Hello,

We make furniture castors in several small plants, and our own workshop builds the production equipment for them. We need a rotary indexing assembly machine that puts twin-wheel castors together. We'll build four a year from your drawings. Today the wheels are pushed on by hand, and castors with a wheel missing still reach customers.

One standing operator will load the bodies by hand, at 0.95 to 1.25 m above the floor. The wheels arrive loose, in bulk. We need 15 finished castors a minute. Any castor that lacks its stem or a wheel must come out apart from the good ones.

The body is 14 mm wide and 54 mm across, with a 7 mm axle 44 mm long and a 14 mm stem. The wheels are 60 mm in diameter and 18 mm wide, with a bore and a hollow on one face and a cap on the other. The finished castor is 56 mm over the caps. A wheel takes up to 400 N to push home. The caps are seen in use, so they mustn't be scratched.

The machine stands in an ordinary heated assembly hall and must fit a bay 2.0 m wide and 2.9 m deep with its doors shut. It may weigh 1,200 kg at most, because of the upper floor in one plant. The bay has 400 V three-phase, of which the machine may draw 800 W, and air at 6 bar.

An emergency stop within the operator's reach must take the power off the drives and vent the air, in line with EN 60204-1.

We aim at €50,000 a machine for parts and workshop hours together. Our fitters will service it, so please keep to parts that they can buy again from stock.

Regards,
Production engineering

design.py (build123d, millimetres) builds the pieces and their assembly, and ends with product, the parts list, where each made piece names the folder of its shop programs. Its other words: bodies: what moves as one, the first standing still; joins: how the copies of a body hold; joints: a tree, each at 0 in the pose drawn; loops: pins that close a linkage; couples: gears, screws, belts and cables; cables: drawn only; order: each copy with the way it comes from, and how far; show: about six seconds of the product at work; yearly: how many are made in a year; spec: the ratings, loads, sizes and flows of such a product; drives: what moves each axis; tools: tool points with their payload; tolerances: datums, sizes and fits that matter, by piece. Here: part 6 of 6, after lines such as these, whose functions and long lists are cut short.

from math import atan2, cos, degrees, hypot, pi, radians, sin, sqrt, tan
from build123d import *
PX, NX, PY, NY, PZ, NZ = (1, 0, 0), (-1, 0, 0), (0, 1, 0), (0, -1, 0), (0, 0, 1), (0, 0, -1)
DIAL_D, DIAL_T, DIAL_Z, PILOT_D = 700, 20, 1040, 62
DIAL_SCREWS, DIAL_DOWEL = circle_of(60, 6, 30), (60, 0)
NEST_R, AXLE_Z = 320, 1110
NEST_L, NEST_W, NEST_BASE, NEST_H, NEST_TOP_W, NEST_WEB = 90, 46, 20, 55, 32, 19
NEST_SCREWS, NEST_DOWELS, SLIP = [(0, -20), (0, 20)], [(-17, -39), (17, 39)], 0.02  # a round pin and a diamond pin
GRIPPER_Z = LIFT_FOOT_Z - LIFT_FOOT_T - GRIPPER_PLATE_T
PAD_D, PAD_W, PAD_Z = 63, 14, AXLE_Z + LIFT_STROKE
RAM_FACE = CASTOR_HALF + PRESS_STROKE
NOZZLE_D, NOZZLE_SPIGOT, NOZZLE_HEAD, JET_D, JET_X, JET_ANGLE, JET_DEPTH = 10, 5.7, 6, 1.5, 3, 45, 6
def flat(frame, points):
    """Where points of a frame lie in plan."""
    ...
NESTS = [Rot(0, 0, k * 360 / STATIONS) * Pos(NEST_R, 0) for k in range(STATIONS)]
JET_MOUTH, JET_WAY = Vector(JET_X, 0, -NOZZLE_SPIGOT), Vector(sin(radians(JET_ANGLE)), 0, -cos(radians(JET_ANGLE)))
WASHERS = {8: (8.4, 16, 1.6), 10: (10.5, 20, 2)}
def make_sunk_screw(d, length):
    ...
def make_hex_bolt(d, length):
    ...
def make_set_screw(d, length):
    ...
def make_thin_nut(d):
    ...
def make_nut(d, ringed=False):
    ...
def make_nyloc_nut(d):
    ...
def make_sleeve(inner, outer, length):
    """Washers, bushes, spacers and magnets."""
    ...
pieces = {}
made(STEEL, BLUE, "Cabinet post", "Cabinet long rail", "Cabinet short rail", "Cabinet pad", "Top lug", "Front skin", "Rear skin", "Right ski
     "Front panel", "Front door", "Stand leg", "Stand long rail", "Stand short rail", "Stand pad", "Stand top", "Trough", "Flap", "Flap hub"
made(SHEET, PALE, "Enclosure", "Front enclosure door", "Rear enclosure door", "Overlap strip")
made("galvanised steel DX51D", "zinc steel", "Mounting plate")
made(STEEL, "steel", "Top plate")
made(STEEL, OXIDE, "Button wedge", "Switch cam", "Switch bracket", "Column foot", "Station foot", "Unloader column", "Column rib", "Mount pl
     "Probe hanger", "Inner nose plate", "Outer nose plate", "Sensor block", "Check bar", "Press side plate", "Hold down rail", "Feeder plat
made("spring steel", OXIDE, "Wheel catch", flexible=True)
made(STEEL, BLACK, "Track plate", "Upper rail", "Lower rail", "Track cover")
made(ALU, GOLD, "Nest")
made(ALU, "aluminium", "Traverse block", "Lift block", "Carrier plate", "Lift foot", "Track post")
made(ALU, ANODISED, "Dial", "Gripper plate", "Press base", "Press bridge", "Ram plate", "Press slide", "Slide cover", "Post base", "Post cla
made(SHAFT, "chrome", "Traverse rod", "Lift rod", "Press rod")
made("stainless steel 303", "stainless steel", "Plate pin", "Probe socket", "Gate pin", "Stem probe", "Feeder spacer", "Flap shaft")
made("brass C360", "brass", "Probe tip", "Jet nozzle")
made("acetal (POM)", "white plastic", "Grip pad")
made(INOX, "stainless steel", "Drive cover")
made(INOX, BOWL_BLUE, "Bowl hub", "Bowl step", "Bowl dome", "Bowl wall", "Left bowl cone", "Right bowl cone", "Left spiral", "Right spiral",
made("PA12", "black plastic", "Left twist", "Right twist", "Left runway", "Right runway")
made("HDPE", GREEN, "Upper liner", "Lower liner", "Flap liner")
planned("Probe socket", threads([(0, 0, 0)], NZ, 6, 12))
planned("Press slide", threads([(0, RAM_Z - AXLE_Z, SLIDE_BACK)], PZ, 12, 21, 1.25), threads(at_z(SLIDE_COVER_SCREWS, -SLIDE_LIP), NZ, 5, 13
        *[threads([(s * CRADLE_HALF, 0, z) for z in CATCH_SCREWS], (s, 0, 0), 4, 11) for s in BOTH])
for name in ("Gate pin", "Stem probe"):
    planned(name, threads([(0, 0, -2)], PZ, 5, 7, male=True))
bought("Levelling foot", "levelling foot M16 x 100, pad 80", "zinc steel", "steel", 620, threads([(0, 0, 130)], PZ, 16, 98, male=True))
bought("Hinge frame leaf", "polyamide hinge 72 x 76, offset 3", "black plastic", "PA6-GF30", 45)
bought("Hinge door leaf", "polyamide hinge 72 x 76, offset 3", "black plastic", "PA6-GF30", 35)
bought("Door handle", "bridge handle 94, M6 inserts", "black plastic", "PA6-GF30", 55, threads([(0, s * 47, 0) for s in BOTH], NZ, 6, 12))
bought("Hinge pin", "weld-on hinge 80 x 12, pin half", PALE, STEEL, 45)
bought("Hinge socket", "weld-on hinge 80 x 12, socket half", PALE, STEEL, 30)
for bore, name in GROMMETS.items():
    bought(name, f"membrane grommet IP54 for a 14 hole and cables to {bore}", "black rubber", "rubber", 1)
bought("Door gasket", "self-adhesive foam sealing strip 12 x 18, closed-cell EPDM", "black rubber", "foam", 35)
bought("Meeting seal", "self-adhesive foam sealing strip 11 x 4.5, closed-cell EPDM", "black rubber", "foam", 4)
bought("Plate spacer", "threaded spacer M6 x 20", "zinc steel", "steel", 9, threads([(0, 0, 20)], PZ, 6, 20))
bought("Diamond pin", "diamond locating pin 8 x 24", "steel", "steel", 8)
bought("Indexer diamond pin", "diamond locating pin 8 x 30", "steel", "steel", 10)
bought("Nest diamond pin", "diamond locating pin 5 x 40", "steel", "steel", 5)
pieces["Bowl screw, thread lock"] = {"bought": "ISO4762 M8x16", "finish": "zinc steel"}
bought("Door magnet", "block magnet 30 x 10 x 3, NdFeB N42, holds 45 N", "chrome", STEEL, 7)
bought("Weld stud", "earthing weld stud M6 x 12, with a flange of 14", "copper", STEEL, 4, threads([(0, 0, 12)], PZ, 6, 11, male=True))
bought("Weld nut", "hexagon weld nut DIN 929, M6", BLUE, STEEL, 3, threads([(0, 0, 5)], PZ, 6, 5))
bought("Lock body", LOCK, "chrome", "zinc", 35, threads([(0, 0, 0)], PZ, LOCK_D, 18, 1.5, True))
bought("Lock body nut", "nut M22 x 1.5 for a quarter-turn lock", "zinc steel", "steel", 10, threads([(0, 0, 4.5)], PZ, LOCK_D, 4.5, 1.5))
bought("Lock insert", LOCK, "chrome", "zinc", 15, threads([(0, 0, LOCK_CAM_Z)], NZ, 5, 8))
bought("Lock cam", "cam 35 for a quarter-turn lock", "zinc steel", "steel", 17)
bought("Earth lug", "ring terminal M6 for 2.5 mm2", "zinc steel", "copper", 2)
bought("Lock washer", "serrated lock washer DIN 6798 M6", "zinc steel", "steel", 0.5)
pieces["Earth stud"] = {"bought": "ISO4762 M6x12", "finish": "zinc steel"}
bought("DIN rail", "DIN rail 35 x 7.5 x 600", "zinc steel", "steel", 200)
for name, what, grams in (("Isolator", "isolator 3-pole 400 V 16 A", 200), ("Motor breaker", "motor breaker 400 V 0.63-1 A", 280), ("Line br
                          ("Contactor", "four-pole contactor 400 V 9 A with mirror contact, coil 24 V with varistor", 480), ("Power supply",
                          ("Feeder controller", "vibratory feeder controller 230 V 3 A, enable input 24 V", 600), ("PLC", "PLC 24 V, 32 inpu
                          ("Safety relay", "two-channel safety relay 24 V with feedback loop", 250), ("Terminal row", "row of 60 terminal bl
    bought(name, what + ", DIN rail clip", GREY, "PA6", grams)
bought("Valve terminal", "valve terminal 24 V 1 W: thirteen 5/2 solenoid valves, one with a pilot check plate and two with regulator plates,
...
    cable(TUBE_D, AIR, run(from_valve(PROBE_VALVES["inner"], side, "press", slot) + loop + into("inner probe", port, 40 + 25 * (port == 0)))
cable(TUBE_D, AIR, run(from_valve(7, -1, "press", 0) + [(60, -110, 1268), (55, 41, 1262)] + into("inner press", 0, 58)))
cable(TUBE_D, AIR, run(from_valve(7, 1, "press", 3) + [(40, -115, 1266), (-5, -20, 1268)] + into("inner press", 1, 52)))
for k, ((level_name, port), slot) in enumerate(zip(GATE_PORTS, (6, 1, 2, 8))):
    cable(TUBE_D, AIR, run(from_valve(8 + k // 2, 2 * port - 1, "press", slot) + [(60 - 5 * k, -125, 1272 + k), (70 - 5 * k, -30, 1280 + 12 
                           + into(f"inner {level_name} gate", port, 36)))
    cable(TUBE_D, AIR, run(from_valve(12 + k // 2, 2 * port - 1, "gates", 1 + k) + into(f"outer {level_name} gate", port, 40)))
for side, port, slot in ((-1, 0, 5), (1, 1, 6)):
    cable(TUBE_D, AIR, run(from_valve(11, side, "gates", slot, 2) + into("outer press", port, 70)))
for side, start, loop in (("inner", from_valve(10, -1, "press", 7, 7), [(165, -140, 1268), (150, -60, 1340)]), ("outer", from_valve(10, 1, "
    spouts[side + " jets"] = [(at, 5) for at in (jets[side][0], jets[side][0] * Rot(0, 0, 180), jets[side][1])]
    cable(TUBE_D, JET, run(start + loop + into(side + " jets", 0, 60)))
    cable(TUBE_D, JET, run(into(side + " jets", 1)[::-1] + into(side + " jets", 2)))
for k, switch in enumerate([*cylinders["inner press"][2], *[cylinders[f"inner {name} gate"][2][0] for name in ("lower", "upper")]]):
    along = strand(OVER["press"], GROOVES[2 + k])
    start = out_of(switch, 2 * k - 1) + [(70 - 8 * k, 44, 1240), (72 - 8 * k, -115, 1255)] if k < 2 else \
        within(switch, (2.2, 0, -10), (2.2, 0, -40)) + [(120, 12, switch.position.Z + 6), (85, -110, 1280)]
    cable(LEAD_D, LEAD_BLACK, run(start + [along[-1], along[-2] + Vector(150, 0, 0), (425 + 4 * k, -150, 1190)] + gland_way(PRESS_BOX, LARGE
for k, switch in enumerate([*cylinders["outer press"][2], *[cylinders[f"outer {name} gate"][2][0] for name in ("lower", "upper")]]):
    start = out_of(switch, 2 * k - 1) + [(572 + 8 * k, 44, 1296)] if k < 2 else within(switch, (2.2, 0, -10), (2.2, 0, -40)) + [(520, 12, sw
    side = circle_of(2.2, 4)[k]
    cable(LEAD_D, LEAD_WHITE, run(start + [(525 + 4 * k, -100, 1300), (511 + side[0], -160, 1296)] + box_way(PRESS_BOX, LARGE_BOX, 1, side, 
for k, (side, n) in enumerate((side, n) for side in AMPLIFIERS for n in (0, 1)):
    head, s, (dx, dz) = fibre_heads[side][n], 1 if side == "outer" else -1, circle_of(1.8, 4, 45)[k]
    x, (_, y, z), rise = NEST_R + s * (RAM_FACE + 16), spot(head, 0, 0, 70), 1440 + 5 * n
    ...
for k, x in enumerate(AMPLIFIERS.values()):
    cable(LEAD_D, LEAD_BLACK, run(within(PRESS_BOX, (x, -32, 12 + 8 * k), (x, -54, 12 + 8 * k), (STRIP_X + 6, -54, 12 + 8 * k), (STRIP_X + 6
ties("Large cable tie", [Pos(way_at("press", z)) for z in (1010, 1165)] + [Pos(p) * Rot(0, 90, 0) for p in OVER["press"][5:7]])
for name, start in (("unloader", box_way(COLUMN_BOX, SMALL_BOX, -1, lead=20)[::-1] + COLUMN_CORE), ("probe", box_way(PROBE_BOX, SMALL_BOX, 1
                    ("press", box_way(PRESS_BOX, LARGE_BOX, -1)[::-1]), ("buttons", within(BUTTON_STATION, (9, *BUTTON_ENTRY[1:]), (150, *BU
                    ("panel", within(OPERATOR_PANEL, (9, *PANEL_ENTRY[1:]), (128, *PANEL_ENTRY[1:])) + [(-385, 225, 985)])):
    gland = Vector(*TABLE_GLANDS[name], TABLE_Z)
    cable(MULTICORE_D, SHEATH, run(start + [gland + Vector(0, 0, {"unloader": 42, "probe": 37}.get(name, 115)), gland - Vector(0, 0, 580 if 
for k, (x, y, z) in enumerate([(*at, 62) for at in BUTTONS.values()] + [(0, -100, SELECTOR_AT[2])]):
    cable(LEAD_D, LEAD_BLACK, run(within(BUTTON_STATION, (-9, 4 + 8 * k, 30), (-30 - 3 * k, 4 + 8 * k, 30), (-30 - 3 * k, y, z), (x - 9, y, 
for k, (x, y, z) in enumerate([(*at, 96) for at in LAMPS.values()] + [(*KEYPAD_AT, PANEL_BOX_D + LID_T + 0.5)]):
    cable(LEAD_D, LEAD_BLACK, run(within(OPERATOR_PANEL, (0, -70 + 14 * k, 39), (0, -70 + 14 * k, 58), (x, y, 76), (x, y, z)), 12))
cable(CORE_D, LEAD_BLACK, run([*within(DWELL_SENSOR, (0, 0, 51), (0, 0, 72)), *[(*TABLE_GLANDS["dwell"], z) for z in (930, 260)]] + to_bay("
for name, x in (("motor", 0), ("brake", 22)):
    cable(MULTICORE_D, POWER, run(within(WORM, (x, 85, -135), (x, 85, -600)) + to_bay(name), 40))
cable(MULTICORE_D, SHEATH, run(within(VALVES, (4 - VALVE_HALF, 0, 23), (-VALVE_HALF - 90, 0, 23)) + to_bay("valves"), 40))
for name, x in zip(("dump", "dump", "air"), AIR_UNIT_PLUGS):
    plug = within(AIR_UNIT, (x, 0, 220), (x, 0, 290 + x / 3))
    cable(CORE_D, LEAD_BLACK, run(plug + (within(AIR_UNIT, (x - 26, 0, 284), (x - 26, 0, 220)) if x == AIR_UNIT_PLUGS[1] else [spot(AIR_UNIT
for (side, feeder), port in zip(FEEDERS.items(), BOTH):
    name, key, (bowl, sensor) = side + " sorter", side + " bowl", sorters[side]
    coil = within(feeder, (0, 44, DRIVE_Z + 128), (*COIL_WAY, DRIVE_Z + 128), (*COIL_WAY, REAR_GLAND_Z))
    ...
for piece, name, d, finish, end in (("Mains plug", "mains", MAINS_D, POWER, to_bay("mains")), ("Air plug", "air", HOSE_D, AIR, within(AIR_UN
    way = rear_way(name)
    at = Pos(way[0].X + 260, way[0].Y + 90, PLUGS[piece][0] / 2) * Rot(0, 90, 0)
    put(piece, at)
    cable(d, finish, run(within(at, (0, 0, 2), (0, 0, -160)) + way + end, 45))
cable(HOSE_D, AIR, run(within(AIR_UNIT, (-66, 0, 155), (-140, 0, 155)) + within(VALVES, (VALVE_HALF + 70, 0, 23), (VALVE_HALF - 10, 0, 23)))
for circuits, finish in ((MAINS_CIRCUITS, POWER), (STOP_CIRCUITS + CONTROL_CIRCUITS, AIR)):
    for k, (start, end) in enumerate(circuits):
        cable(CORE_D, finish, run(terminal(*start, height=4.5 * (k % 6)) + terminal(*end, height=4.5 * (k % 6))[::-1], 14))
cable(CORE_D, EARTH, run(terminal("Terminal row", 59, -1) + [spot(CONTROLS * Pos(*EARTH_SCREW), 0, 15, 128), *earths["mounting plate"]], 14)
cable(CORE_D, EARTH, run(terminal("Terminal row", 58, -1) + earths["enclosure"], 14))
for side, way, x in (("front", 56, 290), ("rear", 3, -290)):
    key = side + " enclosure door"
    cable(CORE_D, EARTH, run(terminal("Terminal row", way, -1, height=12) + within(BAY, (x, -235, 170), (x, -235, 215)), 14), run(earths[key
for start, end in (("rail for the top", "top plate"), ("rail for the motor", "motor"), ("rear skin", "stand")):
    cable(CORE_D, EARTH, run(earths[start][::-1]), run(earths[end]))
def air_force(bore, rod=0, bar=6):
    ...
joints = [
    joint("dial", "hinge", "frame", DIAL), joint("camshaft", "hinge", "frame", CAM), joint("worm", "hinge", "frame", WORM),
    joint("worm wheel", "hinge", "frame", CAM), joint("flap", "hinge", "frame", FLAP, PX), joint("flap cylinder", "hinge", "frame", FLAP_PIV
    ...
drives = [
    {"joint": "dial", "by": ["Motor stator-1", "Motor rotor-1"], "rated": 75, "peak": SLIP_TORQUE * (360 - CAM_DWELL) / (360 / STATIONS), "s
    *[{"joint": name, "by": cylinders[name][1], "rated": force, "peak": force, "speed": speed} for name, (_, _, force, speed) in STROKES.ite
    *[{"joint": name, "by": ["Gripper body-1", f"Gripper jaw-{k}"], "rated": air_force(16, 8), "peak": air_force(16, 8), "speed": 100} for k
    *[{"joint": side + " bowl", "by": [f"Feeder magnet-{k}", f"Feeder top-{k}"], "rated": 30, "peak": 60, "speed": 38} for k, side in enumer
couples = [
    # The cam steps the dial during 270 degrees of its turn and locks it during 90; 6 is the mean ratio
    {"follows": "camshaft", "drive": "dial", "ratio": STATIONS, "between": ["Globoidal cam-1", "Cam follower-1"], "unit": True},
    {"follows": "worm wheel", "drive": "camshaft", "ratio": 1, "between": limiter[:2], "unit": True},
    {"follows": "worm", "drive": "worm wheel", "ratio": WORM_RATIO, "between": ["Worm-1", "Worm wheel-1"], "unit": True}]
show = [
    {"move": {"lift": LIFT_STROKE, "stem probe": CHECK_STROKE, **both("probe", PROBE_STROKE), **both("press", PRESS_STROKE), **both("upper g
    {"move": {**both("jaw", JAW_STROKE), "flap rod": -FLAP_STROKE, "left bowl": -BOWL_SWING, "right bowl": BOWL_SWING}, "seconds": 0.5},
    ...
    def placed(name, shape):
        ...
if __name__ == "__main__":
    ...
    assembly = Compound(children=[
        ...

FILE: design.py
        *placed("Hex bolt M8x30", make_hex_bolt(8, 30)),  # Hex bolt M8x30
        *placed("Nut M6", make_nut(6)),  # Nut M6
        *placed("Nyloc nut M5", make_nyloc_nut(5)),  # Nyloc nut M5
        *placed("Nyloc nut M6", make_nyloc_nut(6)),  # Nyloc nut M6
        *placed("Nyloc nut M8", make_nyloc_nut(8)),  # Nyloc nut M8
        *placed("Set screw M5x10", make_set_screw(5, 10)),  # Set screw M5x10
        *placed("Set screw M5x5", make_set_screw(5, 5)),  # Set screw M5x5
        *placed("Sunk screw M4x12", make_sunk_screw(4, 12)),  # Sunk screw M4x12
        *placed("Sunk screw M5x16", make_sunk_screw(5, 16)),  # Sunk screw M5x16
        *placed("Sunk screw M6x20", make_sunk_screw(6, 20)),  # Sunk screw M6x20
        *placed("Sunk screw M8x25", make_sunk_screw(8, 25)),  # Sunk screw M8x25
        *placed("Sunk screw M8x35", make_sunk_screw(8, 35)),  # Sunk screw M8x35
        *placed("Thin nut M10x1.25", make_thin_nut(10)),  # Thin nut M10x1.25
        *placed("Thin nut M12x1", make_thin_nut(12)),  # Thin nut M12x1
        *placed("Thin nut M12x1.25", make_thin_nut(12)),  # Thin nut M12x1.25
        *placed("Thin nut M16", make_thin_nut(16)),  # Thin nut M16
        *placed("Thin nut M16x1.5", make_thin_nut(16)),  # Thin nut M16x1.5
        *placed("Thin nut M4", make_thin_nut(4)),  # Thin nut M4
        *placed("Thin nut M6", make_thin_nut(6)),  # Thin nut M6
        *placed("Thin nut M8", make_thin_nut(8)),  # Thin nut M8
        *placed("Thin nut M8x1", make_thin_nut(8)),  # Thin nut M8x1
        *placed("Washer M10", make_sleeve(*WASHERS[10])),  # Washer M10
        *placed("Washer M8", make_sleeve(*WASHERS[8])),  # Washer M8
    ])

product = {
    "name": "Rotary indexing assembly machine",
    "yearly": 4,

    "pieces": pieces,
    "bodies": bodies,
    "joins": joins,
    "joints": joints,
    # The dial, the press and the unloader have no guard of their own, and need a fence before the machine runs in a works.
    "drives": drives,
    "couples": couples,
    "loops": [{"between": ["flap rod", "flap"], "at": list(CRANK_PIN.position), "axis": PX}],
    "tools": [{"on": "Gripper body-1", "at": list(spot(HAND, 0, 0, PAD_Z - GRIPPER_Z)), "payload_kg": 0.5}],
    # 400 V 16 A: CEE plug, 5 x 2.5 mm2, isolator, 1 A motor breaker, two safety contactors and the index contactor in series, 4 x 1.5 mm2 to the index motor (0.8 A).
    # The brake's rectifier has a lead of its own to the index contactor's fourth pole, which breaks its DC side: the brake closes in 20 ms.
    # 230 V 6 A: line breaker, both safety contactors, two feeder controllers (0.7 A each), 3 x 1 mm2 to the coils; the line breaker also feeds the power supply.
    # 24 V 5 A: PLC, safety relay, valve terminal (17 x 1 W, one multicore), dump valve, and the sensors, most through the three junction boxes.
    # The emergency stop's two channels drop the safety relay. It opens both safety contactors, both halves of the dump valve and the valves' supply, and tells the PLC;
    # it resets only when both mirror contacts have closed. The PLC works the index contactor, strokes no station unless the dwell sensor is on, and stops if that stays off.
    # The PLC runs each bowl while its track's light beam is clear, and opens that bowl's jet for a wheel that the face sensor sees cap up.
    # Air, 6 bar: coupling, 10 mm tube, air unit, valve terminal, two 6 mm tubes to each cylinder, one to each track's jets, and one to each bowl's jet.
    # The pilot check plate keeps the lift up when the air is dumped.
    # Earth: from the plug's core to the terminal row, and on to the mounting plate, the cabinet, both enclosure doors, the top plate, the motor and the stand; the feeders by their third core.
    "cables": wiring,
    "order": order,
    "tolerances": {"Dial": {"general": "ISO 2768-mK", "datums": [[DIAL_D / 4, 0, 0], [0, 0, DIAL_T / 2]],
                            "features": [{"at": [0, 0, DIAL_T / 2], "size": "H7"}, {"at": [*DIAL_DOWEL, DIAL_T / 2], "size": "H7", "position": 0.05},
                                         *[{"at": [*p, DIAL_T / 2], "position": 0.1} for nest in NESTS for p in flat(nest, NEST_DOWELS)]]},
                   "Nest": {"general": "ISO 2768-mK", "datums": [[0, 0, 0], [*NEST_DOWELS[0], NEST_BASE / 2]], "features": [{"at": [*NEST_DOWELS[1], NEST_BASE / 2], "position": 0.1}]},
                   "together": [["Flap hub", "Flap shaft"], ["Crank", "Flap shaft"], *[["Top plate", name] for name in ("Station foot", "Column foot", "Press base")],
                                *[["Press side plate", name] for name in ("Press base", "Press bridge", "Hold down rail")], ["Press bridge", "Ram plate"]]},
    "show": show,
    "spec": {"grams": 1050000, "volts": 400, "watts": 800,
             "flows": [{"of": "air", "bar": 6, "in": list(spot(at, 0, 0, 1)), "out": list(spot(at, JET_MOUTH - JET_WAY)), "bore": JET_D} for at in places["Jet nozzle"][:1]],  # all are alike
             "loads": [{"on": "Press slide-1", "newtons": air_force(40), "way": PX, "at": [NEST_R + RAM_FACE, 0, AXLE_Z]}]},
}
